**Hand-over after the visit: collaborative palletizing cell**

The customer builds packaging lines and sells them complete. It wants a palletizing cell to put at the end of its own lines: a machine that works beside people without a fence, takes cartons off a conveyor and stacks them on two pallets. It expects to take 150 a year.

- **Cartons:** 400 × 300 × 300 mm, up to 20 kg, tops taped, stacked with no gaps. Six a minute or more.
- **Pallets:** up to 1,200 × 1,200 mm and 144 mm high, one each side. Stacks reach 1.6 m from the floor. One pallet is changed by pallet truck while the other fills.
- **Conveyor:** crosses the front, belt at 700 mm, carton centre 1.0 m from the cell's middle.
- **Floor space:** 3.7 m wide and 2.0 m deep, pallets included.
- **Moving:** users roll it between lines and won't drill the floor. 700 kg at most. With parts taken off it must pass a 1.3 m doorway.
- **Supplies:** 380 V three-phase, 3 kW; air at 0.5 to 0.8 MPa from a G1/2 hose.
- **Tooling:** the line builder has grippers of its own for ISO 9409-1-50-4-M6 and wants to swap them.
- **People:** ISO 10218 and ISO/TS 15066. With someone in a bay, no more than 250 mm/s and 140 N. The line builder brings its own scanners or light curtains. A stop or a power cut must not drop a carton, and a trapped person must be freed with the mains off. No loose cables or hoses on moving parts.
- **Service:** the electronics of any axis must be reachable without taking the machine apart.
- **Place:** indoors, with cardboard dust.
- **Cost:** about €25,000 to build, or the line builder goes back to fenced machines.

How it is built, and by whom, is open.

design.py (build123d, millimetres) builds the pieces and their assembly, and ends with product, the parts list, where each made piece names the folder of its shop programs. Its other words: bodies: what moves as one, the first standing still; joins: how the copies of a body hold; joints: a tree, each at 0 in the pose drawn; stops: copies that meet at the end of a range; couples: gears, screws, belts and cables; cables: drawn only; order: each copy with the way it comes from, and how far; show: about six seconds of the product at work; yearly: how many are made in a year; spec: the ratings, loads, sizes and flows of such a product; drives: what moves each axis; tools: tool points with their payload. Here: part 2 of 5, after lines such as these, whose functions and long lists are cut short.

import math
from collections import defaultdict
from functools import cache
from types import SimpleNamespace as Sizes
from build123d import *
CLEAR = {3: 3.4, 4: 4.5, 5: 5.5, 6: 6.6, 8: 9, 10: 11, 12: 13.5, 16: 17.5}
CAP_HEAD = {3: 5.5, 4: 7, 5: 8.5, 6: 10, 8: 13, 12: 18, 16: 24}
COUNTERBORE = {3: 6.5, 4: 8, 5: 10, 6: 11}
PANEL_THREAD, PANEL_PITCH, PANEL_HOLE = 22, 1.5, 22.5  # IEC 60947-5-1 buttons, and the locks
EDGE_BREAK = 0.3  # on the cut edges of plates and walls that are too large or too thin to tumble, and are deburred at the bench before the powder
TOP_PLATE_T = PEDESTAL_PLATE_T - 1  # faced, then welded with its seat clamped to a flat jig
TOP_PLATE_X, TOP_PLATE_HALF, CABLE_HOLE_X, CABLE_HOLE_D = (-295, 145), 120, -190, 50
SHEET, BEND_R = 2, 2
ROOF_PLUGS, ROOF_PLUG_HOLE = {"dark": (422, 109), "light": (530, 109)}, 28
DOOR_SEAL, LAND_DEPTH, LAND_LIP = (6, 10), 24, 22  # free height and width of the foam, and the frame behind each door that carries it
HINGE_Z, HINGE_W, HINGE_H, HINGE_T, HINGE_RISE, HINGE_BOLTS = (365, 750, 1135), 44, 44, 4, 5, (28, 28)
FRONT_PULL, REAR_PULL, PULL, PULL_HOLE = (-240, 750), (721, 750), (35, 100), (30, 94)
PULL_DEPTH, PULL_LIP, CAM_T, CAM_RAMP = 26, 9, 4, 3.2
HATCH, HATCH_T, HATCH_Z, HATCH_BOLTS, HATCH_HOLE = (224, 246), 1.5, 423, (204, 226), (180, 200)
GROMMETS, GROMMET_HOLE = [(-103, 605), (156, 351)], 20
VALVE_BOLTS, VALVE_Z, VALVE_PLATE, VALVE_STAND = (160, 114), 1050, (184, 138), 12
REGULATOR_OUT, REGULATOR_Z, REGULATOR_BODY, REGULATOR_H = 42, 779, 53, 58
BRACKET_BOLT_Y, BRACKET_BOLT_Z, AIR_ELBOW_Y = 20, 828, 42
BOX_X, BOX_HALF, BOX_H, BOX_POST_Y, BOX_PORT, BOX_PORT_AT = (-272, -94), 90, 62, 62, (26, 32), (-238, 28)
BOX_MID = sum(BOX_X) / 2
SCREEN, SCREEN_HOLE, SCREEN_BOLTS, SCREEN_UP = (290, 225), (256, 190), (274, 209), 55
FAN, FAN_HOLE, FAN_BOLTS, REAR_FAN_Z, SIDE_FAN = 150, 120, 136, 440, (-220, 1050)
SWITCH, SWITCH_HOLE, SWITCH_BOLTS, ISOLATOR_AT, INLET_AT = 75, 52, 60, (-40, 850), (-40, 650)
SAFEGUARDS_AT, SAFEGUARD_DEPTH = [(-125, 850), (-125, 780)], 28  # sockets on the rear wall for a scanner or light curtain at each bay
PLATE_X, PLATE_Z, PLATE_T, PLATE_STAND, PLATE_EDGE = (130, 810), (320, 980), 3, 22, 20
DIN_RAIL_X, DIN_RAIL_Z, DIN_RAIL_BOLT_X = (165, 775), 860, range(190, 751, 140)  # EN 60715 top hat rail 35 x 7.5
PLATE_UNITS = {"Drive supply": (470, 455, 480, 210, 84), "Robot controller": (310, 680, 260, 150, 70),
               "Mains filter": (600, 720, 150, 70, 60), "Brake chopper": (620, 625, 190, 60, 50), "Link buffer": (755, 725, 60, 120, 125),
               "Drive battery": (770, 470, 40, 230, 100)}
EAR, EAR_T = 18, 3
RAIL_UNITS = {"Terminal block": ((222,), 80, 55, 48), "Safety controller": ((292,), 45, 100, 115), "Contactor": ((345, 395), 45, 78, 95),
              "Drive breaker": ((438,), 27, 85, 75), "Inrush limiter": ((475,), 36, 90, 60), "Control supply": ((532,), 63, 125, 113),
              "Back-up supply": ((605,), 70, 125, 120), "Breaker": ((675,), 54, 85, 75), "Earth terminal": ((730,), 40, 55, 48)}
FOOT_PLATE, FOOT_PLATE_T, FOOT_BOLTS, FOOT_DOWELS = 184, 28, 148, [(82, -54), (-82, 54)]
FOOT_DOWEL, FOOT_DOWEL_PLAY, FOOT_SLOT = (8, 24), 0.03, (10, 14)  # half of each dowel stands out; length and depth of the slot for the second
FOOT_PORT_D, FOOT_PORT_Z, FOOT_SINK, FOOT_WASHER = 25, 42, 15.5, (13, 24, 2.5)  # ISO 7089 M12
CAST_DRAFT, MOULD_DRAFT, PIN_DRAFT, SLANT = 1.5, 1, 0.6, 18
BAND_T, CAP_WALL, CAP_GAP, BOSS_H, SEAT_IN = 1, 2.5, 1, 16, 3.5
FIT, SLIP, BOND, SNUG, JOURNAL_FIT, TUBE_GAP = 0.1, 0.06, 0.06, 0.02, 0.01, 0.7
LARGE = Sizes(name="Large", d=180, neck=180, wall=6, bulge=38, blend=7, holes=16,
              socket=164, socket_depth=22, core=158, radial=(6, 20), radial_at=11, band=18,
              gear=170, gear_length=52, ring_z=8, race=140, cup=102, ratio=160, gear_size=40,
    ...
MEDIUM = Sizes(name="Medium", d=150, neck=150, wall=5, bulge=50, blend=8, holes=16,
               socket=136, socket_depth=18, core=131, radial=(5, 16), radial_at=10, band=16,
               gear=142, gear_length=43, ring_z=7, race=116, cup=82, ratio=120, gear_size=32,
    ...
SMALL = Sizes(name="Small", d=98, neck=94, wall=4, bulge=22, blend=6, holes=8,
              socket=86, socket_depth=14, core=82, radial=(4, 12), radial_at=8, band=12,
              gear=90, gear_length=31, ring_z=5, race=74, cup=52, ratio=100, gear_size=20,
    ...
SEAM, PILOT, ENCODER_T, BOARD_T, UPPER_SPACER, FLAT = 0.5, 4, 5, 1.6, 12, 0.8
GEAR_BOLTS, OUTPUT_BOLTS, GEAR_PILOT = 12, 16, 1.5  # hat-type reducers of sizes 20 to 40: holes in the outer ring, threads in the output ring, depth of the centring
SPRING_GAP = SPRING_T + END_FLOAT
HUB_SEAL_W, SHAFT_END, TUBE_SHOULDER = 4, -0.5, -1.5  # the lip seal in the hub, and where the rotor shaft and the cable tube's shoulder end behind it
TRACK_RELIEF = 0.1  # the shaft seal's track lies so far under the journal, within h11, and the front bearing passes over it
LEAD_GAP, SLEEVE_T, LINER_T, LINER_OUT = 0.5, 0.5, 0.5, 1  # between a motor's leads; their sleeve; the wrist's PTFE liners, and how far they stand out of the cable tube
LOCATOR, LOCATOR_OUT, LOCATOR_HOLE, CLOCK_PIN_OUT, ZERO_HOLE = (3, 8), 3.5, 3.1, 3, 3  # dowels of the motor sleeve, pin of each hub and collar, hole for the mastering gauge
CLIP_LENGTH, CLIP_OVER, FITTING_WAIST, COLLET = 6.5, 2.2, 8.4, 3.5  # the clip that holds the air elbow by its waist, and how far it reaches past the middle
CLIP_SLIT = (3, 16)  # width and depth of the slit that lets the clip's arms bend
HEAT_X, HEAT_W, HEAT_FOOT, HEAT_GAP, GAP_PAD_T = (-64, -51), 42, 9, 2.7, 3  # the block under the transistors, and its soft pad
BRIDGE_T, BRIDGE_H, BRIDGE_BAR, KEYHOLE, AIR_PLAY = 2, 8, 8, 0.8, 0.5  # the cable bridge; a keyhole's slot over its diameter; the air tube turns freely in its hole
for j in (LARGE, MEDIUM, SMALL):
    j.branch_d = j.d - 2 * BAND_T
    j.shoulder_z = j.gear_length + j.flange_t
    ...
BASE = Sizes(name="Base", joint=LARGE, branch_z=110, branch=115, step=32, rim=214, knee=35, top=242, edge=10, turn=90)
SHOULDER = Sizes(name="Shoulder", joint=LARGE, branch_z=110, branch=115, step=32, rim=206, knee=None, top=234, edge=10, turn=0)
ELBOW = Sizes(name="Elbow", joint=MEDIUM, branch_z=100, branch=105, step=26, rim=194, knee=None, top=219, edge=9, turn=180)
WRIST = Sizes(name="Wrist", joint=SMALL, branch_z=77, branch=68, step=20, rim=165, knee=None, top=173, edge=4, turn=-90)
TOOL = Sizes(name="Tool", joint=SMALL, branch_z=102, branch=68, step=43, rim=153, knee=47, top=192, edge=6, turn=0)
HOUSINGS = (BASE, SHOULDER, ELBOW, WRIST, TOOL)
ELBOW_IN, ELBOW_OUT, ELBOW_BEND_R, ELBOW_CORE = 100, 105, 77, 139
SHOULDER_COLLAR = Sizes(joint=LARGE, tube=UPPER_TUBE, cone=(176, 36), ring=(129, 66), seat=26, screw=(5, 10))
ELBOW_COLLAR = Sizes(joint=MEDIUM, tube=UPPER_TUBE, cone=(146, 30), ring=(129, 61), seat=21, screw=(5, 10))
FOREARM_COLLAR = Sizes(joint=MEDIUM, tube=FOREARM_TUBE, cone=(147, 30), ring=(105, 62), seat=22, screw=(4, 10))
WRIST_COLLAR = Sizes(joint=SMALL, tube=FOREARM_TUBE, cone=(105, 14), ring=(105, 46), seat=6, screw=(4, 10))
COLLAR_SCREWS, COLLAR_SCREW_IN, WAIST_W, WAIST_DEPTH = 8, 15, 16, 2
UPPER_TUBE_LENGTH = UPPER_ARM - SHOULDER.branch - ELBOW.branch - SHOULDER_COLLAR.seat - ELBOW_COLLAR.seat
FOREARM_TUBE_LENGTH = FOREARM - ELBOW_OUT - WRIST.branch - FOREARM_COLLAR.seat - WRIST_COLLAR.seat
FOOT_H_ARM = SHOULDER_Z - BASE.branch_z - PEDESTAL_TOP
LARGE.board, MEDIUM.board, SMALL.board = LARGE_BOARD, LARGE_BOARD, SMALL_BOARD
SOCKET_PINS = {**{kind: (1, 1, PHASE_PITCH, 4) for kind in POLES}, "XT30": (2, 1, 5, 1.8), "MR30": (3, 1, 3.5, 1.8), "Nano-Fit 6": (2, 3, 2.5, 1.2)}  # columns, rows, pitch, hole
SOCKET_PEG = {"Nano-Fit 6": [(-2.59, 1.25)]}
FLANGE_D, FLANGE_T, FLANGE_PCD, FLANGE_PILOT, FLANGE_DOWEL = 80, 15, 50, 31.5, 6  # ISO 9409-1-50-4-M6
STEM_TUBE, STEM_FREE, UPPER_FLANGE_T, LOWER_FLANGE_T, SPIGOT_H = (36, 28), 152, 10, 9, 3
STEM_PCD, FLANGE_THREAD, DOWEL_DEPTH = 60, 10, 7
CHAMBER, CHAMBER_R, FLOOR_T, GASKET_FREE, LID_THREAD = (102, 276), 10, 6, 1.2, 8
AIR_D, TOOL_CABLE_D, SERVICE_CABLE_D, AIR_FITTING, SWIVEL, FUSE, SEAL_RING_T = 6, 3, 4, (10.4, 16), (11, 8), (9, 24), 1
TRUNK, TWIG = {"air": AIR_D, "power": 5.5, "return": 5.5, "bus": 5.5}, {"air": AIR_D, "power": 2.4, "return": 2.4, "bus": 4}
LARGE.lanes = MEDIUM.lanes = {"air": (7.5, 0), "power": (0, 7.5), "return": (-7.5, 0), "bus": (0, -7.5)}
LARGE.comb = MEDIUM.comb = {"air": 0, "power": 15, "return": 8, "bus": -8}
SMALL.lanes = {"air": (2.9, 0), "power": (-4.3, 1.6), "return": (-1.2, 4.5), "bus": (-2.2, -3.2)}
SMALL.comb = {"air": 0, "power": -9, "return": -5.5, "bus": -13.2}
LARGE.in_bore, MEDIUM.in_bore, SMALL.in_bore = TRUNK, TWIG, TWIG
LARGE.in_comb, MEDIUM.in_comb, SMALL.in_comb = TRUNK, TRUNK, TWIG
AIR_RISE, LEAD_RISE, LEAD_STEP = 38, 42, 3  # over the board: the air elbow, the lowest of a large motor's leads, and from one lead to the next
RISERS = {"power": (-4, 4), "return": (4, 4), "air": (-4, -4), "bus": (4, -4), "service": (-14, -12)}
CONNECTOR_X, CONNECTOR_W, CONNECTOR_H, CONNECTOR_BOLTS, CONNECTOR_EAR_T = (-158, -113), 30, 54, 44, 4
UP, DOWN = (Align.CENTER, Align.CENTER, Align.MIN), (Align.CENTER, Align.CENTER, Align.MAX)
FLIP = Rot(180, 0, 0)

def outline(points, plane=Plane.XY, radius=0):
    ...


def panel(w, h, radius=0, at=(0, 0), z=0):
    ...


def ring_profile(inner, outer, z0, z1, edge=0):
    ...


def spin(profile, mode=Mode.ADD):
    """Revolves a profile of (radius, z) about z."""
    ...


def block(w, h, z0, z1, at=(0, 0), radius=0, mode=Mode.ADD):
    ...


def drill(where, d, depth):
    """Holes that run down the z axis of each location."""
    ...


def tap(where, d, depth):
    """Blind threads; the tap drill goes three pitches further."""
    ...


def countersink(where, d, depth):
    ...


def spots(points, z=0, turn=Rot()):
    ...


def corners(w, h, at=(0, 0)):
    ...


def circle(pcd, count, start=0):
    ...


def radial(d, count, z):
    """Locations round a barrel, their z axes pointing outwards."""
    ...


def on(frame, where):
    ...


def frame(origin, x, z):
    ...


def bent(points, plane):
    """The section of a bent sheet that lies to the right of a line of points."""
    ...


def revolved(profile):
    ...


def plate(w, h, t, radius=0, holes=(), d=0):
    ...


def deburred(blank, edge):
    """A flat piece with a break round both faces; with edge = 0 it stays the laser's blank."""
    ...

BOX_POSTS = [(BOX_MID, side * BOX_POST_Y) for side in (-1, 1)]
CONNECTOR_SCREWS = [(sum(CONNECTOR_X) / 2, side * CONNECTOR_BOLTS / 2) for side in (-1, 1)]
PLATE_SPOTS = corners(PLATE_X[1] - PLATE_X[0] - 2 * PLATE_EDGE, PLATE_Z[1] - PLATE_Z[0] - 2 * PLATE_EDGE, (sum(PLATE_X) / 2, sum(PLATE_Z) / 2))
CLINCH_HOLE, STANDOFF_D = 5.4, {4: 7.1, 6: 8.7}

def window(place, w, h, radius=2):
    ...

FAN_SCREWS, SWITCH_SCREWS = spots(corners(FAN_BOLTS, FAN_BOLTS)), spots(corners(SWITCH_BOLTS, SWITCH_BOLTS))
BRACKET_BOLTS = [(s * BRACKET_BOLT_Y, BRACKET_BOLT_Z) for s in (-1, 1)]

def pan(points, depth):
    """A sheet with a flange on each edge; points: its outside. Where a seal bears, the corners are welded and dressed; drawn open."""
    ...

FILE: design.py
def make_hatch_gasket():
    """At its free thickness."""
    with BuildPart() as gasket:
        block(HATCH[0] - 2, HATCH[1] - 2, 0, GASKET_FREE, radius=2)
        block(*HATCH_HOLE, 0, GASKET_FREE, radius=5, mode=Mode.SUBTRACT)
        drill(spots(corners(*HATCH_BOLTS), GASKET_FREE), CLEAR[4], GASKET_FREE)
    return gasket.part


def make_hatch_cover(edge=EDGE_BREAK):
    return deburred(plate(*HATCH, HATCH_T, 2, corners(*HATCH_BOLTS), CLEAR[4]), edge)


BOX_PORT_PLACE = Pos(BOX_PORT_AT[0] - BOX_MID, -BOX_HALF, BOX_PORT_AT[1] + BOX_PORT[1] / 8 - BOX_H) * Rot(90, 0, 0)


def make_roof_box():
    """Covers the cables on their way into the arm's foot; their slot is open below, so that it lifts off them."""
    half = (BOX_X[1] - BOX_X[0]) / 2
    with BuildPart() as box:
        pan([(-half, -BOX_HALF), (half, -BOX_HALF), (half, BOX_HALF), (-half, BOX_HALF)], BOX_H)
        window(BOX_PORT_PLACE, *BOX_PORT, 1)
        window(Pos(half, 0, FOOT_PORT_Z + 10 - 1.5 * BOX_H) * Rot(0, 90, 0), BOX_H, 30, 3)
        drill(spots([(0, y) for _, y in BOX_POSTS]), CLEAR[4], SHEET)
    return box.part


def unit_screws(name):
    x, z, w, h, _ = PLATE_UNITS[name]
    return corners(w + EAR, h - EAR, (x, z))


PLATE_SCREWS = [p for name in PLATE_UNITS for p in unit_screws(name)] + [(x, DIN_RAIL_Z) for x in DIN_RAIL_BOLT_X]


def make_mounting_plate():
    with BuildPart() as part:
        block(PLATE_X[1] - PLATE_X[0], PLATE_Z[1] - PLATE_Z[0], -PLATE_T, 0, (sum(PLATE_X) / 2, sum(PLATE_Z) / 2), 5)
        drill(spots(PLATE_SPOTS), CLEAR[6], PLATE_T)
        drill(spots(PLATE_SCREWS), CLINCH_HOLE, PLATE_T)
    return part.part


VALVE, VALVE_SCREWS = (60, 90, 45), [(0, -32), (0, 32)]


def make_valve_plate():
    with BuildPart() as part:
        block(*VALVE_PLATE, 0, PLATE_T, radius=5)
        drill(spots(corners(*VALVE_BOLTS), PLATE_T), CLEAR[4], PLATE_T)
        drill(spots(VALVE_SCREWS, PLATE_T), CLINCH_HOLE, PLATE_T)
    return part.part


# ---------------------------------------------------------------- cabinet: bought parts
def make_hinge_leaf(fixed):
    """The post's leaf carries the pin and a lug that stops the door square to the wall."""
    side, knuckle, third = (1 if fixed else -1), HINGE_RISE - 0.5, HINGE_H / 6
    spans = [(-HINGE_H / 2, -third - 0.1), (third + 0.1, HINGE_H / 2)] if fixed else [(-third, third)]
    with BuildPart() as leaf:
        block(HINGE_W / 2 - HINGE_RISE, HINGE_H, 0, HINGE_T, (side * (HINGE_W / 2 + HINGE_RISE) / 2, 0), 2)
        for y0, y1 in spans:
            block(HINGE_RISE + 2, y1 - y0, 1, HINGE_T, (side * (HINGE_RISE + 2) / 2, (y0 + y1) / 2))
            with Locations(Pos(0, (y0 + y1) / 2, HINGE_RISE) * Rot(90, 0, 0)):
                Cylinder(knuckle, y1 - y0)
            if fixed:
                block(4, y1 - y0, HINGE_RISE, 2 * HINGE_RISE + 2, (HINGE_T - HINGE_RISE + 2, (y0 + y1) / 2))
        with Locations(Pos(0, 0, HINGE_RISE) * Rot(90, 0, 0)):
            Cylinder(2 if fixed else 2.04, HINGE_H, mode=Mode.ADD if fixed else Mode.SUBTRACT)
        countersink(spots([(side * HINGE_BOLTS[0] / 2, s * HINGE_BOLTS[1] / 2) for s in (-1, 1)], HINGE_T), 4, HINGE_T)
    return leaf.part


def make_lock_body():
    return revolved([(5, 1 - LAND_DEPTH), (PANEL_THREAD / 2, 1 - LAND_DEPTH, 1), (PANEL_THREAD / 2, 0), (15, 0), (15, 3), (11, 8), (8, 8), (8, -4), (5, -4)])


def make_lock_spindle():
    with BuildPart() as spindle:
        spin([(0, -LAND_DEPTH), (7, -LAND_DEPTH), (7, 0.9 - LAND_DEPTH), (4.95, 0.9 - LAND_DEPTH), (4.95, -3.9), (7.9, -3.9), (7.9, 2), (0, 2)])
        block(7, 7, 2, 8)
        block(8, 8, 0.2 - LAND_DEPTH - CAM_T, -LAND_DEPTH)
        drill([Pos(0, 0, 0.2 - LAND_DEPTH - CAM_T) * FLIP], 6, 12)
    return spindle.part


def make_lock_cam():
    """Its ramps draw the door onto its seal."""
    with BuildPart() as cam:
        block(48, 18, -LAND_DEPTH - CAM_T, -LAND_DEPTH, (-14, 0), 6)
        for side in (-1, 1):
            ramp = [(side * 2, -LAND_DEPTH), (side * 9, -LAND_DEPTH), (side * 9, -LAND_DEPTH - CAM_RAMP)]
            extrude(outline(ramp, Plane.YZ.offset(-10)), 28, dir=(-1, 0, 0), mode=Mode.SUBTRACT)
        extrude(outline([(-32, -LAND_DEPTH), (-38, -LAND_DEPTH), (-38, -LAND_DEPTH - CAM_RAMP)], Plane.XZ), 9, both=True, mode=Mode.SUBTRACT)
        block(8.1, 8.1, -LAND_DEPTH - CAM_T, -LAND_DEPTH, mode=Mode.SUBTRACT)
    return cam.part


def barbs(w, h, depth):
    """Two ramps that snap behind the sheet."""
    for side in (-1, 1):
        ramp = [(side * (w / 2 - 0.5), -SHEET), (side * (w / 2 + 0.6), -SHEET), (side * (w / 2 - 0.5), -depth)]
        extrude(outline(ramp, Plane.XZ), h / 4, both=True)


def make_door_pull():
    """The fingers hook behind the lip on its -x side."""
    w, h = PULL_HOLE[0] - 0.3, PULL_HOLE[1] - 0.3
    with BuildPart() as pull:
        block(*PULL, 0, 1.5, radius=2)
        block(w, h, -PULL_DEPTH, 0, radius=1.5)
        barbs(w, h, 9)
        block(w - 3, h - 3, 1.5 - PULL_DEPTH, -SHEET, radius=1, mode=Mode.SUBTRACT)
        block(w - 3 - PULL_LIP, h - 3, -SHEET, 1.5, (PULL_LIP / 2, 0), 1, Mode.SUBTRACT)
    return pull.part


def make_service_port():
    w, h = BOX_PORT[0] - 0.3, BOX_PORT[1] - 0.3
    with BuildPart() as port:
        block(w + 4, h + 4, 0, 1.5, radius=2)
        block(w, h, -20, 0, radius=1.5)
        barbs(w, h, 9)
        block(w - 3, h - 3, -8, 1.5, mode=Mode.SUBTRACT)
        block(12, 10, -16, -8, mode=Mode.SUBTRACT)
    return port.part


def make_grommet(bore):
    r = GROMMET_HOLE / 2
    return revolved([(bore / 2, -3.5), (r + 1.5, -3.5), (r + 1.5, -SHEET), (r, -SHEET), (r, 0), (r + 2, 0), (r + 2, 1.5, 0.7), (bore / 2, 1.5)])


def make_cable_entry():
    """Split rubber block that grips the cables in the pedestal's top plate."""
    r, t = CABLE_HOLE_D / 2, TOP_PLATE_T
    with BuildPart() as entry:
        spin([(0, -t - 2), (r + 2, -t - 2, 1), (r + 2, -t), (r, -t), (r, 0), (r + 3, 0), (r + 3, 2), (0, 2)])
        for kind, d in {**TRUNK, "service": SERVICE_CABLE_D}.items():
            drill([Pos(*RISERS[kind], 2)], d, t + 4)
    return entry.part


def make_arm_connector():
    """Socket and plug, drawn mated."""
    length, middle = CONNECTOR_X[1] - CONNECTOR_X[0], (sum(CONNECTOR_X) / 2, 0)
    with BuildPart() as unit:
        block(length / 2, CONNECTOR_BOLTS + 12, 0, CONNECTOR_EAR_T, middle, 3)
        block(length, CONNECTOR_W, 0, CONNECTOR_H, middle, 3)
        drill(spots(CONNECTOR_SCREWS, CONNECTOR_EAR_T), CLEAR[4], CONNECTOR_EAR_T)
    return unit.part


def make_port_bush():
    """Lines the cable port in the arm's foot."""
    r = FOOT_PORT_D / 2
    return revolved([(r - 1, -15), (r, -15, 0.4), (r, -1.5), (r + 1, -1.5), (r + 1, 0), (r - 1, 0, 0.5)])


def make_roof_plug():
    r = ROOF_PLUG_HOLE / 2
    return revolved([(0, 0), (r - 1.5, 0), (r - 1.5, -7), (r - 0.5, -7), (r + 0.4, -SHEET), (r - 0.1, -SHEET), (r - 0.1, 0), (r + 3, 0), (r + 3, 1.5, 1), (0, 1.5)])


def make_regulator():
    """Body with its knob, gauge and outlet elbow; z is up and the wall is at +x."""
    half, top = REGULATOR_BODY / 2, REGULATOR_H / 2
    with BuildPart() as body:
        block(REGULATOR_BODY, REGULATOR_BODY, -top, top, radius=7)
        spin([(0, top), (15, top), (15, top + 10), (13.5, top + 10), (13.5, top + 41, 2), (0, top + 41)])
        with Locations(Pos(-half, 0, 0) * Rot(0, -90, 0)):
            Cylinder(8, 8, align=UP)
            add(revolved([(0, 8), (25, 8, 4), (25, 34, 1.5), (22, 34), (22, 32), (0, 32)]))
        with Locations(Pos(0, half, 0) * Rot(-90, 0, 0)):
            Cylinder(8, AIR_ELBOW_Y + 7 - half, align=UP)
        with Locations(Pos(0, AIR_ELBOW_Y, 0) * Rot(0, 90, 0)):
            Cylinder(6, 20, align=UP)
        drill([Pos(0, -half, 0) * Rot(90, 0, 0)], 20.96, 14)  # G1/2 inlet
    return body.part


def make_filter_bowl():
    """Guarded bowl, with the sight slot that faces the front, and its drain."""
    with BuildPart() as bowl:
        spin([(0, 0), (25, 0), (25, -10), (23, -11), (23, -90, 4), (6, -90), (6, -98), (4, -98), (4, -105), (0, -105)])
        with BuildSketch(Plane.YZ.offset(-20)):
            with Locations((0, -27)):
                SlotOverall(28, 6, rotation=90)
        extrude(amount=-5, mode=Mode.SUBTRACT)
    return bowl.part


def make_regulator_bracket():
    top, rise = REGULATOR_H / 2, BRACKET_BOLT_Z - REGULATOR_Z
    with BuildPart() as bracket:
        extrude(bent([(REGULATOR_OUT, rise + 10), (REGULATOR_OUT, top), (-22, top)], Plane.XZ), BRACKET_BOLT_Y + 7, both=True)
        drill([Pos(0, 0, top + SHEET)], 30.5, SHEET)
        drill([Pos(REGULATOR_OUT, y, rise) * Rot(0, 90, 0) for y, _ in BRACKET_BOLTS], CLEAR[4], SHEET)
    return bracket.part


def make_dump_valve():
    w, h, depth = VALVE
    with BuildPart() as valve:
        block(w, h, 0, 6, radius=3)
        block(w, h / 2, 6, depth, radius=3)
        drill(spots(VALVE_SCREWS, 6), CLEAR[4], 6)
    return valve.part


def make_touch_panel():
    with BuildPart() as unit:
        block(*SCREEN, 0, 4, radius=6)
        block(SCREEN_HOLE[0] - 2, SCREEN_HOLE[1] - 2, -40, 0, radius=4)
        block(222, 140, 3, 4, mode=Mode.SUBTRACT)
        drill(spots(corners(*SCREEN_BOLTS), 4), CLEAR[4], 4)
    return unit.part


def make_button(mushroom):
    head = [(14, 8), (8, 8), (8, 16), (20, 16), (20, 24, 3), (0, 27)] if mushroom else [(14, 8, 1), (11, 8), (11, 10, 1), (0, 10)]
    return revolved([(0, -45), (9.5, -45), (9.5, -14), (PANEL_THREAD / 2, -14, 1), (PANEL_THREAD / 2, 0), (14, 0), *head])


def make_safeguard_socket():
    """IEC 61076-2-101 M12 socket in a 22 mm housing."""
    return revolved([(0, -SAFEGUARD_DEPTH), (8, -SAFEGUARD_DEPTH), (8, -14), (PANEL_THREAD / 2, -14, 1), (PANEL_THREAD / 2, 0), (14, 0), (14, 3, 1), (7.5, 3), (7.5, 12, 0.5),
                     (6, 12), (6, 3), (4, 3), (4, 11), (0, 11)])


def make_filter_fan():
    with BuildPart() as fan:
        block(FAN, FAN, 0, 4, radius=5)
        block(FAN_HOLE - 2, FAN_HOLE - 2, -45, 0, radius=4)
        drill([Pos(0, 0, -45) * FLIP], FAN_HOLE - 8, 45)
        for k in range(-4, 5):
            block(FAN_HOLE - 14, 6, 0, 4, (0, 12 * k), 2, Mode.SUBTRACT)
        spin([(0, -40), (22, -40, 2), (22, 0), (0, 0)])
        drill(on(Pos(0, 0, 4), FAN_SCREWS), CLEAR[4], 4)
    return fan.part


def make_wall_switch(inlet):
    with BuildPart() as unit:
        block(SWITCH, SWITCH, 0, 4, radius=5)
        Cylinder(SWITCH_HOLE / 2 - 1, 55, align=DOWN)
        spin(ring_profile(48, 56, 4, 48) if inlet else [(0, 4), (26, 4), (26, 14, 2), (0, 14)])
        if inlet:
            with Locations(*spots(circle(28, 5), 4)):
                Cylinder(2.5, 30, align=UP)
        else:
            block(12, 50, 14, 32, radius=4)
        drill(on(Pos(0, 0, 4), SWITCH_SCREWS), CLEAR[4], 4)
    return unit.part


def make_plate_unit(name):
    x, z, w, h, depth = PLATE_UNITS[name]
    with BuildPart() as unit:
        block(w, h, 0, depth, radius=3)
        block(w + 2 * EAR, h, 0, EAR_T, radius=3)
        for k in range(int(w // 40)):
            block(6, h / 3, depth - 2, depth, (20 * k - 10 * (w // 40 - 1), -h / 5), 2, Mode.SUBTRACT)
        drill(spots([(u - x, v - z) for u, v in unit_screws(name)], EAR_T), CLEAR[4], EAR_T)
    return unit.part


def make_din_rail():
    half = [(0, 0), (13.5, 0), (13.5, 6.5), (17.5, 6.5), (17.5, 7.5), (12.5, 7.5), (12.5, 1), (0, 1)]
    with BuildPart() as rail:
        extrude(outline(half[1:-1] + [(-y, z) for y, z in half[-2:0:-1]], Plane.YZ.offset(DIN_RAIL_X[0])), DIN_RAIL_X[1] - DIN_RAIL_X[0])
        drill(spots([(x, 0) for x in DIN_RAIL_BOLT_X], 1), CLEAR[4], 1)
    return rail.part


def make_rail_unit(name):
    _, w, h, depth = RAIL_UNITS[name]
    half = [(17.5, 7.5), (17.5, 6.5), (17, 6.5), (17.5, 4), (19, 4), (19, 7.5), (h / 2, 7.5), (h / 2, 0.7 * depth), (h / 4, 0.7 * depth), (h / 4, depth)]
    with BuildPart() as unit:
        extrude(outline(half + [(-y, z) for y, z in half[::-1]], Plane.YZ), w / 2, both=True)
    return unit.part


def make_lock_washer():
    return revolved(ring_profile(6.4, 11, 0, 0.7))


def make_earth_stud():
    return revolved([(0, 0), (7, 0), (7, 1.5), (3, 1.5), (3, 14, 0.6), (0, 14)])


# ---------------------------------------------------------------- arm: castings
def rim_z(h, x):
    return h.rim - (0 if h.knee is None else max(h.knee - x, 0) * math.tan(math.radians(SLANT)))


def rim_line(h, lift=0):
    """The cap's seam seen from the side, as (x, z) from the branch's side to the oval's."""
    far = h.joint.d
    return [(x, rim_z(h, x) + lift) for x in (far, h.knee, -far) if x is not None]


def cut_at_rim(h, lift, mode):
    far = h.joint.d
    extrude(outline([*rim_line(h, lift), (-far, -far), (far, -far)], Plane.XZ), far, both=True, mode=mode)


def oval(j, less, z):
    with BuildSketch(Plane.XY.offset(z)) as sketch:
        with Locations((-j.bulge / 2, 0)):
            SlotCenterToCenter(j.bulge, j.d - 2 * less)
    return sketch.sketch


def bulge_section(radius, floor, top, edge, x, whole):
    with BuildSketch(Plane.YZ.offset(x)) as sketch:
        crown = floor - radius * math.tan(math.radians(2 * CAST_DRAFT))
        with BuildLine():
            Polyline((0, crown), (radius, floor), (radius, top), *([(-radius, top), (-radius, floor)] if whole else [(0, top)]), close=True)
        make_face()
        fillet([v for v in sketch.vertices() if abs(v.Y - floor) < 0.01], edge)
    return sketch.sketch


def oval_barrel(j, radius, floor, top, edge):
    """The barrel's oval side, which ends in a drafted, rounded step."""
    extrude(bulge_section(radius, floor, top, edge, 0, True), -j.bulge)
    revolve(bulge_section(radius, floor, top, edge, -j.bulge, False), Axis((-j.bulge, 0, 0), (0, 0, 1)), 180)


def branch_frame(h):
    return frame((h.branch, 0, h.branch_z), (0, 0, 1), (1, 0, 0))


def cap_screw_size(h):
    return 3 if h.joint is SMALL else 4


def pillar_r(h):
    return CAP_HEAD[cap_screw_size(h)] / 2 + 1.6


def pillar_seat(h):
    return 10.5 if h.joint is SMALL else 12


def cap_seats(h):
    """Where the cap's four screws seat: x, y, z and the direction of the wall."""
    j = h.joint
    r, (front, rear), seats = j.d / 2 - pillar_r(h) - SEAT_IN, j.cap_angles, []
    for middle, angle in ((0, front), (0, -front), (-j.bulge, rear), (-j.bulge, -rear)):
        x, y = middle + r * math.cos(math.radians(angle)), r * math.sin(math.radians(angle))
        seats.append((x, y, round(rim_z(h, x - pillar_r(h) - 1), 1), angle))
    return seats


@cache
def housing_skin(index, past):
    """The outside of a casting, run on past its three open ends."""
    h = HOUSINGS[index]
    j = h.joint
    with BuildPart() as skin:
        neck = [(j.neck / 2, h.step - 2), (j.d / 2, h.step + 2)] if j.neck < j.d else []
        spin([(0, -past), (j.neck / 2, -past), *neck, (j.d / 2, h.rim + past), (0, h.rim + past)])
        oval_barrel(j, j.d / 2, h.step + 3, h.rim + past, j.d / 22)
        with Locations(branch_frame(h) * Pos(0, 0, past)):
            Cylinder(j.branch_d / 2, h.branch + past, align=DOWN)
        fillet([e for e in skin.edges().filter_by(GeomType.BSPLINE) if e.center().X > 0], j.blend)
    return skin.part


@cache
def housing_room(index, past):
    """What the core leaves inside a casting."""
    h = HOUSINGS[index]
    j = h.joint
    inner, ledge, top = j.d / 2 - j.wall, j.shoulder_z + j.shoulder_t, h.rim + past
    with BuildPart() as room:
        oval_barrel(j, inner, h.step + 3 + j.wall, top, j.d / 22)
        with Locations(branch_frame(h) * Pos(0, 0, past)):
            Cylinder(j.core / 2, h.branch + past, align=DOWN)
        Cylinder(j.d / 2 + 1, ledge, align=UP, mode=Mode.SUBTRACT)
        cored = (j.gear - 5) / 2
        spin([(0, -past), (cored, -past), (cored, j.shoulder_z - 2.5), (j.shoulder_bore / 2, j.shoulder_z - 2.5),
              (j.shoulder_bore / 2, ledge), (inner, ledge), (inner, top), (0, top)])
        for x, y, z, angle in cap_seats(h):
            extrude(lug(x, y, z - BOSS_H, angle, pillar_r(h) + 0.8), top - z + BOSS_H, mode=Mode.SUBTRACT)
    return room.part


def lug(x, y, z, angle, radius):
    """A boss's outline, run out into the wall beside it."""
    with BuildSketch(Plane.XY.offset(z)) as sketch:
        with Locations(Pos(x, y) * Rot(0, 0, angle) * Pos(radius, 0)):
            SlotCenterToCenter(2 * radius, 2 * radius)
    return sketch.sketch


def socket_screws(j):
    """Radial screws of a socket whose mouth is z = 0, sunk just under the band."""
    return radial(j.branch_d - 0.8, j.holes, -j.radial_at)


def clock_pin(j):
    """Where a hub's or collar's pin leaves its spigot."""
    return Rot(0, 0, j.pin_angle) * Pos((j.socket - SLIP) / 2, 0, -j.radial[0] / 2 - 2) * Rot(0, 90, 0)


def clock_pin_depth(j):
    return 2 * j.radial[0] - CLOCK_PIN_OUT + 2


def clock_pin_hole(j):
    drill([clock_pin(j) * Pos(0, 0, 1)], j.radial[0], clock_pin_depth(j) + 1)


def clock_slot(j):
    """Width and depth of the slot that takes that pin."""
    return j.radial[0] + SLIP, j.radial[0] + 2.5


def socket(j, mouth):
    """The bored socket that takes a hub or collar, with its lead-in, the slot that clocks it and the radial screw holes."""
    with Locations(mouth):
        Cylinder((j.socket) / 2, j.socket_depth + SEAM, align=DOWN, mode=Mode.SUBTRACT)
        Cone(j.socket / 2, j.socket / 2 + 0.5, 0.5, align=DOWN, mode=Mode.SUBTRACT)
    with Locations(mouth * Rot(0, 0, j.pin_angle) * Pos((j.socket + j.branch_d) / 4, 0)):
        Box(j.branch_d - j.socket, *clock_slot(j), align=DOWN, mode=Mode.SUBTRACT)
    countersink(on(mouth, socket_screws(j)), j.radial[0], (j.branch_d - j.socket) / 2 + 1)


def gear_bolts(j):
    return circle(j.gear_pcd, GEAR_BOLTS, 180 / GEAR_BOLTS)


def gear_dowel(j):
    return [(-j.gear_pcd / 2, 0)]


def zero_hole(h):
    """With the axis at zero, a mastering gauge spans the seam from this hole to the hub's pin, or to the tool flange's dowel."""
    j = h.joint
    return Rot(0, 0, h.turn + (0 if h is TOOL else j.pin_angle)) * Pos(j.neck / 2, 0, j.ring_z + 5) * Rot(0, 90, 0)


def housing(h):
    j, index = h.joint, HOUSINGS.index(h)
    with BuildPart() as casting:
        add(housing_skin(index, 5))
        drill([zero_hole(h) * Pos(0, 0, 1)], ZERO_HOLE, (j.neck - j.gear) / 2 + 2)
        add(housing_room(index, 10), mode=Mode.SUBTRACT)
        extrude(outline([(h.branch, SEAM), (h.branch, h.rim), *rim_line(h)[1:], (-j.d, SEAM)], Plane.XZ), j.d, both=True, mode=Mode.INTERSECT)
        seat = (j.gear + FIT) / 2
        spin([(0, SEAM), (seat + 0.5, SEAM), (seat, SEAM + 0.5), (seat, j.shoulder_z), (0, j.shoulder_z)], Mode.SUBTRACT)
        drill(spots(gear_bolts(j), j.shoulder_z, FLIP), j.gear_screw[0], j.shoulder_t)
        drill(spots(gear_dowel(j), j.shoulder_z, FLIP), LOCATOR_HOLE, j.shoulder_t)
        socket(j, branch_frame(h))
        seats = [Pos(x, y, z) for x, y, z, _ in cap_seats(h)]
        if h.knee is not None:
            drill(on(Pos(0, 0, 10), seats), pillar_seat(h), 10)
        drill(seats, cap_screw_size(h), BOSS_H)
    return casting.part


def make_base_housing():
    return housing(BASE)


def make_shoulder_housing():
    return housing(SHOULDER)


def make_elbow_housing():
    return housing(ELBOW)


def make_wrist_housing():
    return housing(WRIST)


def make_tool_housing():
    return housing(TOOL)


ELBOW_MOUTHS = (frame((0, -ELBOW_IN, 0), (0, 0, 1), (0, -1, 0)), frame((-ELBOW_OUT, 0, 0), (0, 0, 1), (-1, 0, 0)))


def elbow_pipe(d, past=0, bend_d=None):
    """A quarter bend with two straight legs, whose axes meet at the origin."""
    r = ELBOW_BEND_R
    with BuildPart() as pipe:
        with BuildSketch(Plane.XZ.offset(r)):
            Circle((bend_d or d) / 2)
        revolve(axis=Axis((-r, -r, 0), (0, 0, 1)), revolution_arc=90)
        for mouth, leg in zip(ELBOW_MOUTHS, (ELBOW_IN, ELBOW_OUT)):
            with Locations(mouth * Pos(0, 0, past)):
                Cylinder(d / 2, leg - r + past, align=DOWN)
    return pipe.part


def make_forearm_elbow():
    with BuildPart() as casting:
        add(elbow_pipe(MEDIUM.branch_d))
        add(elbow_pipe(MEDIUM.core, bend_d=ELBOW_CORE), mode=Mode.SUBTRACT)
        for mouth in ELBOW_MOUTHS:
            socket(MEDIUM, mouth)
    return casting.part


FOOT_PORT = Pos(-FOOT_PLATE / 2, 0, FOOT_PORT_Z) * Rot(0, -90, 0)


def foot_skin(below=0, above=0):
    lean, r = math.tan(math.radians(1)), LARGE.branch_d / 2
    with BuildPart() as skin:
        extrude(panel(FOOT_PLATE + 2 * below * lean, FOOT_PLATE + 2 * below * lean, 6, z=-below), FOOT_PLATE_T + below, taper=1)
        spin([(0, 0), (r + FOOT_H_ARM * lean, 0), (r - above * lean, FOOT_H_ARM + above), (0, FOOT_H_ARM + above)])
    return skin.part


FOOT_SLOT_PLACE = Pos(*FOOT_DOWELS[1]) * Rot(0, 0, math.degrees(math.atan2(*FOOT_DOWELS[1][::-1])))

def make_arm_foot():
    """One dowel slips into a reamed hole, the other into a slot that points at it."""
    dowel_hole = FOOT_DOWEL[0] + FOOT_DOWEL_PLAY
    with BuildPart() as foot:
        add(foot_skin())
        Cylinder(LARGE.core / 2, FOOT_H_ARM, align=UP, mode=Mode.SUBTRACT)
        socket(LARGE, Pos(0, 0, FOOT_H_ARM))
        bolts = spots(corners(FOOT_BOLTS, FOOT_BOLTS), FOOT_PLATE_T)
        drill(bolts, CLEAR[12], FOOT_PLATE_T)
        drill(bolts, FOOT_WASHER[1] + 1, FOOT_SINK)
        drill(spots(FOOT_DOWELS[:1], FOOT_PLATE_T), dowel_hole, FOOT_PLATE_T)
        with BuildSketch(FOOT_SLOT_PLACE):
            SlotOverall(FOOT_SLOT[0], dowel_hole)
        extrude(amount=FOOT_SLOT[1], mode=Mode.SUBTRACT)
        drill([FOOT_PORT], FOOT_PORT_D, 20)
    return foot.part


# ---------------------------------------------------------------- arm: caps
def cap_dome(h, less, bottom):
    """The cap's outside, or with less its inside, from that height up."""
    j, low = h.joint, rim_z(h, -h.joint.d / 2 - h.joint.bulge)
    with BuildPart() as dome:
        grown = (low - bottom) * math.tan(math.radians(MOULD_DRAFT))
        extrude(oval(j, less - grown, bottom), h.top - less - bottom, taper=MOULD_DRAFT)
        fillet(dome.edges().group_by(Axis.Z)[-1], h.edge - less)
    return dome.part


CAP_GRIP = 3


def cap_pins(h):
    """Counterbores and holes of the four screws."""
    d = cap_screw_size(h)
    with BuildPart() as pins:
        for x, y, z, _ in cap_seats(h):
            r, length = CAP_HEAD[d] / 2 + 0.3, h.top - z - CAP_GRIP + 1
            with Locations((x, y, z + CAP_GRIP)):
                Cone(r, r + length * math.tan(math.radians(PIN_DRAFT)), length, align=UP)
                Cylinder(CLEAR[d] / 2, CAP_GRIP, align=DOWN)
    return pins.part


@cache
def cap_parts(index):
    """The cap's blank without its hollow, and the hollow that the core forms."""
    h = HOUSINGS[index]
    low = rim_z(h, -h.joint.d) - 5
    with BuildPart() as pillars:
        for x, y, z, angle in cap_seats(h):
            extrude(lug(x, y, z, angle, pillar_r(h)), h.top - z, taper=-PIN_DRAFT)
    with BuildPart() as hollow:
        add(cap_dome(h, CAP_WALL, low))
        add(pillars.part, mode=Mode.SUBTRACT)
    with BuildPart() as blank:
        add(cap_dome(h, 0, low))
        cut_at_rim(h, CAP_GAP, Mode.SUBTRACT)
        for x, y, z, _ in cap_seats(h):
            with Locations((x, y, z)):
                length = rim_z(h, x + pillar_r(h)) + CAP_GAP + 0.5 - z
                Cone(pillar_r(h) - 0.3, pillar_r(h) - 0.3 + length * math.tan(math.radians(MOULD_DRAFT)), length, align=UP)
    return blank.part, hollow.part


def cap(h):
    blank, hollow = cap_parts(HOUSINGS.index(h))
    with BuildPart() as cover:
        add(blank)
        add(hollow, mode=Mode.SUBTRACT)
        add(cap_pins(h), mode=Mode.SUBTRACT)
    return cover.part


def make_base_cap():
    return cap(BASE)


def make_shoulder_cap():
    return cap(SHOULDER)


def make_elbow_cap():
    return cap(ELBOW)


def make_wrist_cap():
    return cap(WRIST)


def make_tool_cap():
    return cap(TOOL)


def make_cap_seal(h):
    """Foam cord on the rim, at its free height."""
    with BuildPart() as seal:
        extrude(oval(h.joint, 0.8, 0), h.top)
        extrude(oval(h.joint, CAP_WALL, 0), h.top, mode=Mode.SUBTRACT)
        cut_at_rim(h, CAP_GAP + 0.4, Mode.INTERSECT)
        cut_at_rim(h, 0, Mode.SUBTRACT)
    return seal.part


def make_seam_band(j):
    """Covers a socket's radial screws."""
    return revolved(ring_profile(j.branch_d, j.d, -j.band, 0))


# ---------------------------------------------------------------- arm: tubes and collars
def collar_profile(c, waist=True):
    j, (outer, inner), (foot, cone), (ring, top) = c.joint, c.tube, c.cone, c.ring
    spigot, rim, at = (j.socket - SLIP) / 2, j.socket / 2 - 2.4 * j.radial[0], top - COLLAR_SCREW_IN
    groove = [(ring / 2, at - WAIST_W / 2), (ring / 2 - WAIST_DEPTH, at - WAIST_W / 2), (ring / 2 - WAIST_DEPTH, at + WAIST_W / 2), (ring / 2, at + WAIST_W / 2)]
    outside = [(foot / 2, SEAM), (foot / 2, 2), (ring / 2, cone)] if foot > ring else [(ring / 2, SEAM, 2)]
    hollow = [(inner / 2, c.seat), (inner / 2, c.seat - 6), (rim, -2)] if rim > inner / 2 + 2 else [(rim, c.seat)]
    return [(rim, -j.socket_depth - SEAM, 0.5), (spigot, -j.socket_depth - SEAM, 0.8), (spigot, SEAM), *outside, *(groove if waist else []),
            (ring / 2, top, 1), ((outer + TUBE_GAP) / 2, top, 1), ((outer + TUBE_GAP) / 2, c.seat), *hollow]


def collar_screws(c):
    return radial(c.ring[0] - 2 * WAIST_DEPTH - 0.2, COLLAR_SCREWS, c.ring[1] - COLLAR_SCREW_IN)


def collar(c):
    j = c.joint
    with BuildPart() as part:
        spin(collar_profile(c))
        drill(radial(j.socket, j.holes, -j.radial_at), j.radial[0], 2.4 * j.radial[0] + 1)
        clock_pin_hole(j)
        countersink(collar_screws(c), c.screw[0], 7)
    return part.part


def make_shoulder_collar():
    return collar(SHOULDER_COLLAR)


def make_elbow_collar():
    return collar(ELBOW_COLLAR)


def make_forearm_collar():
    return collar(FOREARM_COLLAR)


def make_wrist_collar():
    return collar(WRIST_COLLAR)


def tube_screws(length, first, last):
    rows = (first.ring[1] - COLLAR_SCREW_IN - first.seat, length - last.ring[1] + COLLAR_SCREW_IN + last.seat)
    return [place for z in rows for place in radial(first.tube[0], COLLAR_SCREWS, z)]


def arm_tube(length, first, last):
    outer, inner = first.tube
    with BuildPart() as tube:
        spin(ring_profile(inner, outer, 0, length))
        drill(tube_screws(length, first, last), first.screw[0], (outer - inner) / 2 + 1)
    return tube.part


def make_upper_arm_tube():
    return arm_tube(UPPER_TUBE_LENGTH, SHOULDER_COLLAR, ELBOW_COLLAR)


def make_forearm_tube():
    return arm_tube(FOREARM_TUBE_LENGTH, FOREARM_COLLAR, WRIST_COLLAR)


# ---------------------------------------------------------------- joints: made pieces
def hub_bolts(j):
    return circle(j.out_pcd, OUTPUT_BOLTS, 180 / OUTPUT_BOLTS)


def tube_seat(j):
    """Diameter and depth of the cable tube's seat in the hub."""
    return j.tube[0] - 1, -0.75 * j.socket_depth


def hub_profile(j, outer, length, recess, recess_depth):
    """The boss carries the lip seal that runs on the rotor shaft's end and keeps the grease out of its bore."""
    bore, _ = tube_seat(j)
    pilot, (track, seal) = (j.cup + 0.6 - FIT) / 2, j.hub_seal
    return [(bore / 2, recess_depth - length, 0.8), (recess / 2, recess_depth - length), (recess / 2, -length, 0.5), (outer / 2, -length, 0.8),
            (outer / 2, 0, 0.5), (pilot, 0), (pilot, 2.5, 0.5), (seal / 2 + 3, 2.5), (seal / 2 + 3, HUB_SEAL_W, 0.3), (seal / 2, HUB_SEAL_W, 0.4), (seal / 2, 0),
            (track / 2 + 1, 0), (track / 2 + 1, TUBE_SHOULDER), (bore / 2, TUBE_SHOULDER, 0.2)]


def output_hub_profile(j):
    return hub_profile(j, j.socket - SLIP, j.socket_depth + SEAM, j.out_pcd - 2 * COUNTERBORE[j.out_screw[0]], j.socket_depth // 4)


def tool_flange_profile():
    return hub_profile(SMALL, FLANGE_D, FLANGE_T, FLANGE_PILOT, SPIGOT_H + 1)


def hub_screw_holes(j, length):
    where = spots(hub_bolts(j), -length, FLIP)
    drill(where, CLEAR[j.out_screw[0]], length)
    drill(where, COUNTERBORE[j.out_screw[0]], length - j.out_grip)


def radial_thread(j):
    return j.radial[1] - (j.branch_d - j.socket) // 2 + 2


def hub(j):
    with BuildPart() as part:
        spin(output_hub_profile(j))
        hub_screw_holes(j, j.socket_depth + SEAM)
        tap(radial(j.socket - SLIP, j.holes, -j.radial_at), j.radial[0], radial_thread(j))
        clock_pin_hole(j)
    return part.part


def make_large_hub():
    return hub(LARGE)


def make_medium_hub():
    return hub(MEDIUM)


def make_small_hub():
    return hub(SMALL)


FLANGE_BOLTS, FLANGE_PIN = circle(FLANGE_PCD, 4, 45), [(FLANGE_PCD / 2, 0)]


def make_tool_flange():
    """ISO 9409-1-50-4-M6."""
    with BuildPart() as part:
        spin(tool_flange_profile())
        hub_screw_holes(SMALL, FLANGE_T)
        tap(spots(FLANGE_BOLTS, -FLANGE_T, FLIP), 6, FLANGE_THREAD)
        drill(spots(FLANGE_PIN, -FLANGE_T, FLIP), FLANGE_DOWEL, DOWEL_DEPTH)
        drill(spots(FLANGE_PIN, -FLANGE_T, FLIP), FLANGE_DOWEL - 0.2, DOWEL_DEPTH + 2)
    return part.part


def cable_tube_profile(j):
    (seat, depth), (outer, inner), end = tube_seat(j), j.tube, j.output_ring_z + ENCODER_T
    return [(inner / 2, depth, 0.3), ((seat + j.press) / 2, depth, 0.3), ((seat + j.press) / 2, TUBE_SHOULDER), (outer / 2, TUBE_SHOULDER), (outer / 2, j.output_ring_z),
            (seat / 2, j.output_ring_z), (seat / 2, end + 1, 0.3), (inner / 2, end + 1, 0.3)]


def make_large_cable_tube():
    return revolved(cable_tube_profile(LARGE))


def make_medium_cable_tube():
    return revolved(cable_tube_profile(MEDIUM))


def make_small_cable_tube():
    return revolved(cable_tube_profile(SMALL))


def journals(j):
    """From and to of the ground seats of the two bearings."""
    return [(j.front_bearing_z - 1, j.wall_z), (j.rear_bearing_z, j.rear_bearing_z + j.bearing[2] + 1)]


def ground_seats(j):
    """Diameter, from and to of the hub seal's track, the wave generator's seat, the shaft seal's track and the two journals; each is larger than the one before it."""
    return [(j.hub_seal[0], SHAFT_END, j.cam_z[0]), (j.seat + JOURNAL_FIT, *j.cam_z), (j.bearing[0] - TRACK_RELIEF, j.cam_z[1], journals(j)[0][0]),
            *((j.bearing[0] + JOURNAL_FIT, *seat) for seat in journals(j))]


def rotor_shaft_profile(j, stock=0):
    """stock: what is left on the ground seats; the shaft seal's track is turned with the journal, and ground under it."""
    track, cam, lip, journal, _ = (d / 2 + stock for d, *_ in ground_seats(j))
    land, seat, front = j.bearing[0] / 2 + 1.5, (j.seat - BOND) / 2, journals(j)[0][0]
    step, brake, end = j.stack_z + j.stack, journals(j)[1][1], j.motor_ring_z + ENCODER_T
    relief = [(journal, j.cam_z[1], 0.3 + stock)] if stock else [(lip, j.cam_z[1], 0.25), (lip, front), (journal, front)]
    return [(j.bore / 2, SHAFT_END, 0.2), (track, SHAFT_END, 0.4 + stock), (track, j.cam_z[0]), (cam, j.cam_z[0], 0.3 + stock), (cam, j.cam_z[1]), *relief,
            (journal, j.wall_z), (land, j.wall_z, 0.3), (land, step), (land + 2, step), (land + 2, step + 3), (land, step + 3),
            (land, j.rear_bearing_z), (journal, j.rear_bearing_z), (journal, brake, 0.4 + stock), (seat, brake),
            (seat, j.motor_ring_z), (j.ring_seat / 2, j.motor_ring_z), (j.ring_seat / 2, end, 0.3), (j.bore / 2, end, 0.3)]


def circlip_groove(j):
    """Diameter, from and to."""
    return j.circlip.groove, j.circlip_z, j.circlip_z + j.circlip.width


def shaft_flats(j):
    """From and to of the flats that drive the wave generator and the brake hub."""
    return [(j.cam_z[0], j.cam_z[1] - 1), (j.brake_z + 2, j.motor_ring_z + ENCODER_T)]


def rotor_shaft(j):
    groove, *span = circlip_groove(j)
    with BuildPart() as shaft:
        spin(rotor_shaft_profile(j))
        spin(ring_profile(groove, j.seat + 2, *span), Mode.SUBTRACT)
        for z0, z1 in shaft_flats(j):
            block(4, j.seat, z0, z1, (j.seat / 2 - FLAT + 2, 0), mode=Mode.SUBTRACT)
    return shaft.part


def make_large_rotor_shaft():
    return rotor_shaft(LARGE)


def make_medium_rotor_shaft():
    return rotor_shaft(MEDIUM)


def make_small_rotor_shaft():
    return rotor_shaft(SMALL)


def seal_size(j):
    return j.bearing[0], j.bearing[1] - 3 if j is not SMALL else 32, 5


def sleeve_profile(j):
    """The pilot centres the motor, and so the wave generator, in the gear's outer ring without play; both bearings slide into their seats."""
    _, seal, width = seal_size(j)
    front, seat, lip, stator = j.gear_length + 1 - width, (j.bearing[1] + SNUG) / 2, j.bearing[1] / 2 - 3.2, (j.motor + BOND) / 2
    pilot, centring = j.gear_length - GEAR_PILOT, (j.race + JOURNAL_FIT) / 2
    return [(seal / 2, front, 0.4), (seal / 2 + 5, front, 0.5), (seal / 2 + 5, pilot), (centring, pilot, 0.3), (centring, j.gear_length),
            (j.gear / 2, j.gear_length, 0.5), (j.gear / 2, j.shoulder_z, 1),
            (j.sleeve / 2, j.shoulder_z), (j.sleeve / 2, j.sleeve_end, 0.5), (stator, j.sleeve_end, 0.5), (stator, j.stack_z), (j.motor / 2 - 2, j.stack_z),
            (j.motor / 2 - 2, j.wall_z), (seat, j.wall_z, 0.4), (seat, j.front_bearing_z), (lip, j.front_bearing_z), (lip, front + width), (seal / 2, front + width)]


def shield_bolts(j):
    return [circle(j.shield_pcd, 1, angle)[0] for angle in j.shield_angles]


def shield_dowel(j):
    return [(j.shield_pcd / 2, 0)]


def shield_thread(j):
    return j.shield_screw[1] - j.shield_t + 1.5


def motor_sleeve(j):
    with BuildPart() as sleeve:
        spin(sleeve_profile(j))
        drill(spots(gear_bolts(j), j.gear_length, FLIP), CLEAR[j.gear_screw[0]], j.flange_t)
        drill(spots(gear_dowel(j), j.gear_length, FLIP), LOCATOR[0], j.flange_t)
        tap(spots(shield_bolts(j), j.sleeve_end), j.shield_screw[0], shield_thread(j))
        drill(spots(shield_dowel(j), j.sleeve_end), LOCATOR[0], LOCATOR[1] - LOCATOR_OUT + 0.5)
        drill(spots(shield_dowel(j), j.sleeve_end), LOCATOR[0] - 0.2, LOCATOR[1] - LOCATOR_OUT + 2.5)
    return sleeve.part


def make_large_motor_sleeve():
    return motor_sleeve(LARGE)


def make_medium_motor_sleeve():
    return motor_sleeve(MEDIUM)


def make_small_motor_sleeve():
    return motor_sleeve(SMALL)


def shield_profile(j):
    """The seat's floor takes the wave generator's thrust through the flattened wave spring, before the motor's encoder ring can touch its reader. The spigot sits in the sleeve without play."""
    seat, back = (j.bearing[1] + SNUG) / 2, j.rear_bearing_z + j.bearing[2]
    floor, spigot = back + SPRING_GAP, (j.motor + BOND + JOURNAL_FIT) / 2
    return [(seat, j.rear_bearing_z, 0.4), (spigot, j.rear_bearing_z, 0.5), (spigot, j.sleeve_end), (j.sleeve / 2, j.sleeve_end, 0.3),
            (j.sleeve / 2, j.brake_z, 0.5), (seat - 3, j.brake_z, 0.3), (seat - 3, floor), (seat, floor)]


def brake_bolts(j):
    return circle(j.brake_pcd, 4, 30 if j is not SMALL else 65)


def spacer_spots(j):
    return corners(2 * j.spacer_at[0], 2 * j.spacer_at[1])


def lead_notch(j):
    """Width, floor and corner radius of the notch for the motor's leads."""
    across = j.lead_d + 2 * SLEEVE_T
    return 2 * j.lead_x[-1] + across, j.lead_r - across / 2, across / 2


def end_shield(j):
    """The notch is open to the rim, so that the shield goes on and comes off past the plugged leads."""
    width, floor, radius = lead_notch(j)
    with BuildPart() as shield:
        spin(shield_profile(j))
        depth = j.shield_t + PILOT
        drill(spots(shield_bolts(j), j.brake_z), CLEAR[j.shield_screw[0]], j.shield_t)
        drill(spots(shield_dowel(j), j.brake_z), LOCATOR_HOLE, j.shield_t)
        drill(spots(brake_bolts(j) + spacer_spots(j), j.brake_z), 3, depth)
        drill(spots([(x, j.lead_r) for x in {j.lead_x[0], j.lead_x[-1]}], j.brake_z), 2 * radius, depth)
        block(width, j.lead_r, j.rear_bearing_z, j.brake_z, (0, 1.5 * j.lead_r), mode=Mode.SUBTRACT)
        if j.leads > 1:
            block(2 * j.lead_x[-1], radius, j.rear_bearing_z, j.brake_z, (0, floor + radius / 2), mode=Mode.SUBTRACT)
    return shield.part


def make_large_end_shield():
    return end_shield(LARGE)


def make_medium_end_shield():
    return end_shield(MEDIUM)


def make_small_end_shield():
    return end_shield(SMALL)


def heat_bolts(j):
    """The two screws of the end shield that also hold the heat block."""
    return [p for p in shield_bolts(j) if j is not SMALL and p[0] < -j.shield_pcd / 4]


def heat_foot(j):
    """Length, width and middle of the heat block's foot, which lies beside the brake."""
    x0, x1 = HEAT_X[0] - 1, -j.brake / 2 - 0.6
    return x1 - x0, j.shield_pcd / 2 + 10, ((x0 + x1) / 2, 0)


def heat_height(j):
    return j.board_z - HEAT_GAP - j.brake_z


HEAT_LAND = HEAT_X[1] - HEAT_X[0], HEAT_W, (sum(HEAT_X) / 2, 0)


def heat_block(j):
    """Leads the transistors' 20 W down to the end shield, and through the motor sleeve into the casting."""
    with BuildPart() as part:
        for (length, width, middle), top in ((heat_foot(j), HEAT_FOOT), (HEAT_LAND, heat_height(j))):
            block(length, width, 0, top, middle, 1)
        drill(spots(heat_bolts(j), HEAT_FOOT), CLEAR[j.shield_screw[0]], HEAT_FOOT)
    return part.part


def make_large_heat_block():
    return heat_block(LARGE)


def make_medium_heat_block():
    return heat_block(MEDIUM)


def lane_angle(j, kind):
    return math.degrees(math.atan2(*j.lanes[kind][::-1])) % 360


def cable_bridge(j):
    """Stands on the board under two of its screws. Its boss lines the board's hole and grips the cables where they leave the bore, its comb grips
    those of the branch, and its post holds the air elbow; so no twist or pull reaches a plug. It goes on last, when the plugs have passed the board's hole."""
    (x, y), r, (_, leg_length), rise = j.spacer_at, j.board.hole / 2, AIR_FITTING, AIR_RISE - BOARD_T
    low, high, post = min(j.comb.values()) - j.in_comb["bus"] / 2 - 2, max(j.comb.values()) + 5, j.lanes["air"][0] + leg_length - COLLET - 0.25 - CLIP_LENGTH / 2
    with BuildPart() as bridge:
        block(BRIDGE_BAR, 2 * y + BRIDGE_BAR, 0, BRIDGE_T, (x, 0), 3)
        block(BRIDGE_BAR - 3, 2 * y - BRIDGE_BAR, 0, BRIDGE_H, (x, 0), 1)
        block(j.down_x, BRIDGE_BAR, 0, BRIDGE_H, (j.down_x / 2, 0))
        block(BRIDGE_BAR + 2, high - low, 0, BRIDGE_H, (j.down_x + 1 - BRIDGE_BAR / 2, (low + high) / 2), 1)
        Cylinder(j.d / 2 - j.wall - 0.7, BRIDGE_H, align=UP, mode=Mode.INTERSECT)
        spin([(0, -BOARD_T - 1), (r - 0.3, -BOARD_T - 1, 0.5), (r - 0.3, 0), (r + 2, 0), (r + 2, BRIDGE_H, 1), (0, BRIDGE_H)])
        block(CLIP_LENGTH, FITTING_WAIST + 3, 0, rise + CLIP_OVER, (post, 0))
        drill([Pos(post + CLIP_LENGTH / 2, 0, rise) * Rot(0, 90, 0)], FITTING_WAIST, CLIP_LENGTH)
        with BuildSketch(Plane.YZ.offset(post)), Locations((0, rise)):
            SlotOverall(2 * CLIP_SLIT[1], CLIP_SLIT[0], rotation=90)
        extrude(amount=CLIP_LENGTH / 2, both=True, mode=Mode.SUBTRACT)
        drill(spots([(x, -y), (x, y)], BRIDGE_T), CLEAR[3], BRIDGE_T)
        # The air tube is threaded through the boss; the leads snap in from the side
        holes = [(j.lanes[kind], *((size + AIR_PLAY, None) if kind == "air" else (size, lane_angle(j, kind)))) for kind, size in j.in_bore.items()]
        for at, size, angle in holes + [((j.down_x, j.comb[kind]), size, 0) for kind, size in j.in_comb.items()]:
            drill([Pos(*at, BRIDGE_H)], size, 2 * BRIDGE_H)
            if angle is not None:
                with Locations(Pos(*at, BRIDGE_H) * Rot(0, 0, angle) * Pos(r / 2, 0)):
                    Box(r, max(KEYHOLE * size, size - 1), 2 * BRIDGE_H, align=DOWN, mode=Mode.SUBTRACT)
        if j is MEDIUM:  # the wrist's fuse is pushed down onto the floor of this pocket, once its lead is in the keyhole below
            with Locations(Pos(*j.lanes["power"], BRIDGE_H)):
                CounterSinkHole((FUSE[0] - FIT) / 2, FUSE[0] / 2 + 0.7, BRIDGE_H, 90)
    return bridge.part


def make_large_cable_bridge():
    return cable_bridge(LARGE)


def make_medium_cable_bridge():
    return cable_bridge(MEDIUM)


def make_small_cable_bridge():
    return cable_bridge(SMALL)


def pin_holes(kind):
    """The holes of a socket's pins and peg, from its middle."""
    columns, rows, pitch, _ = SOCKET_PINS[kind]
    return [(pitch * (i - (columns - 1) / 2), pitch * ((rows - 1) / 2 - k)) for k in range(rows) for i in range(columns)] + SOCKET_PEG.get(kind, [])


def drive_board(b):
    (x0, x1), (width, floor) = b.x, b.notch
    with BuildPart() as board:
        block(x1 - x0, 2 * b.half, 0, BOARD_T, ((x0 + x1) / 2, 0))
        for end, radius in zip((0, -1), b.corners):
            fillet(board.edges().filter_by(Axis.Z).group_by(Axis.X)[end], radius)
        for side in (-1, 1):
            block(width, 2 * (b.half - floor), 0, BOARD_T, (0, side * b.half), 2, Mode.SUBTRACT)
        drill([Pos(0, 0, BOARD_T)], b.hole, BOARD_T)
        drill(spots(spacer_spots(b), BOARD_T), 3.2, BOARD_T)
        for kind, x, y in b.sockets.values():
            if kind in SOCKET_PINS:
                drill(on(Pos(x, y, BOARD_T), spots(pin_holes(kind))), SOCKET_PINS[kind][3], BOARD_T)
    return board.part
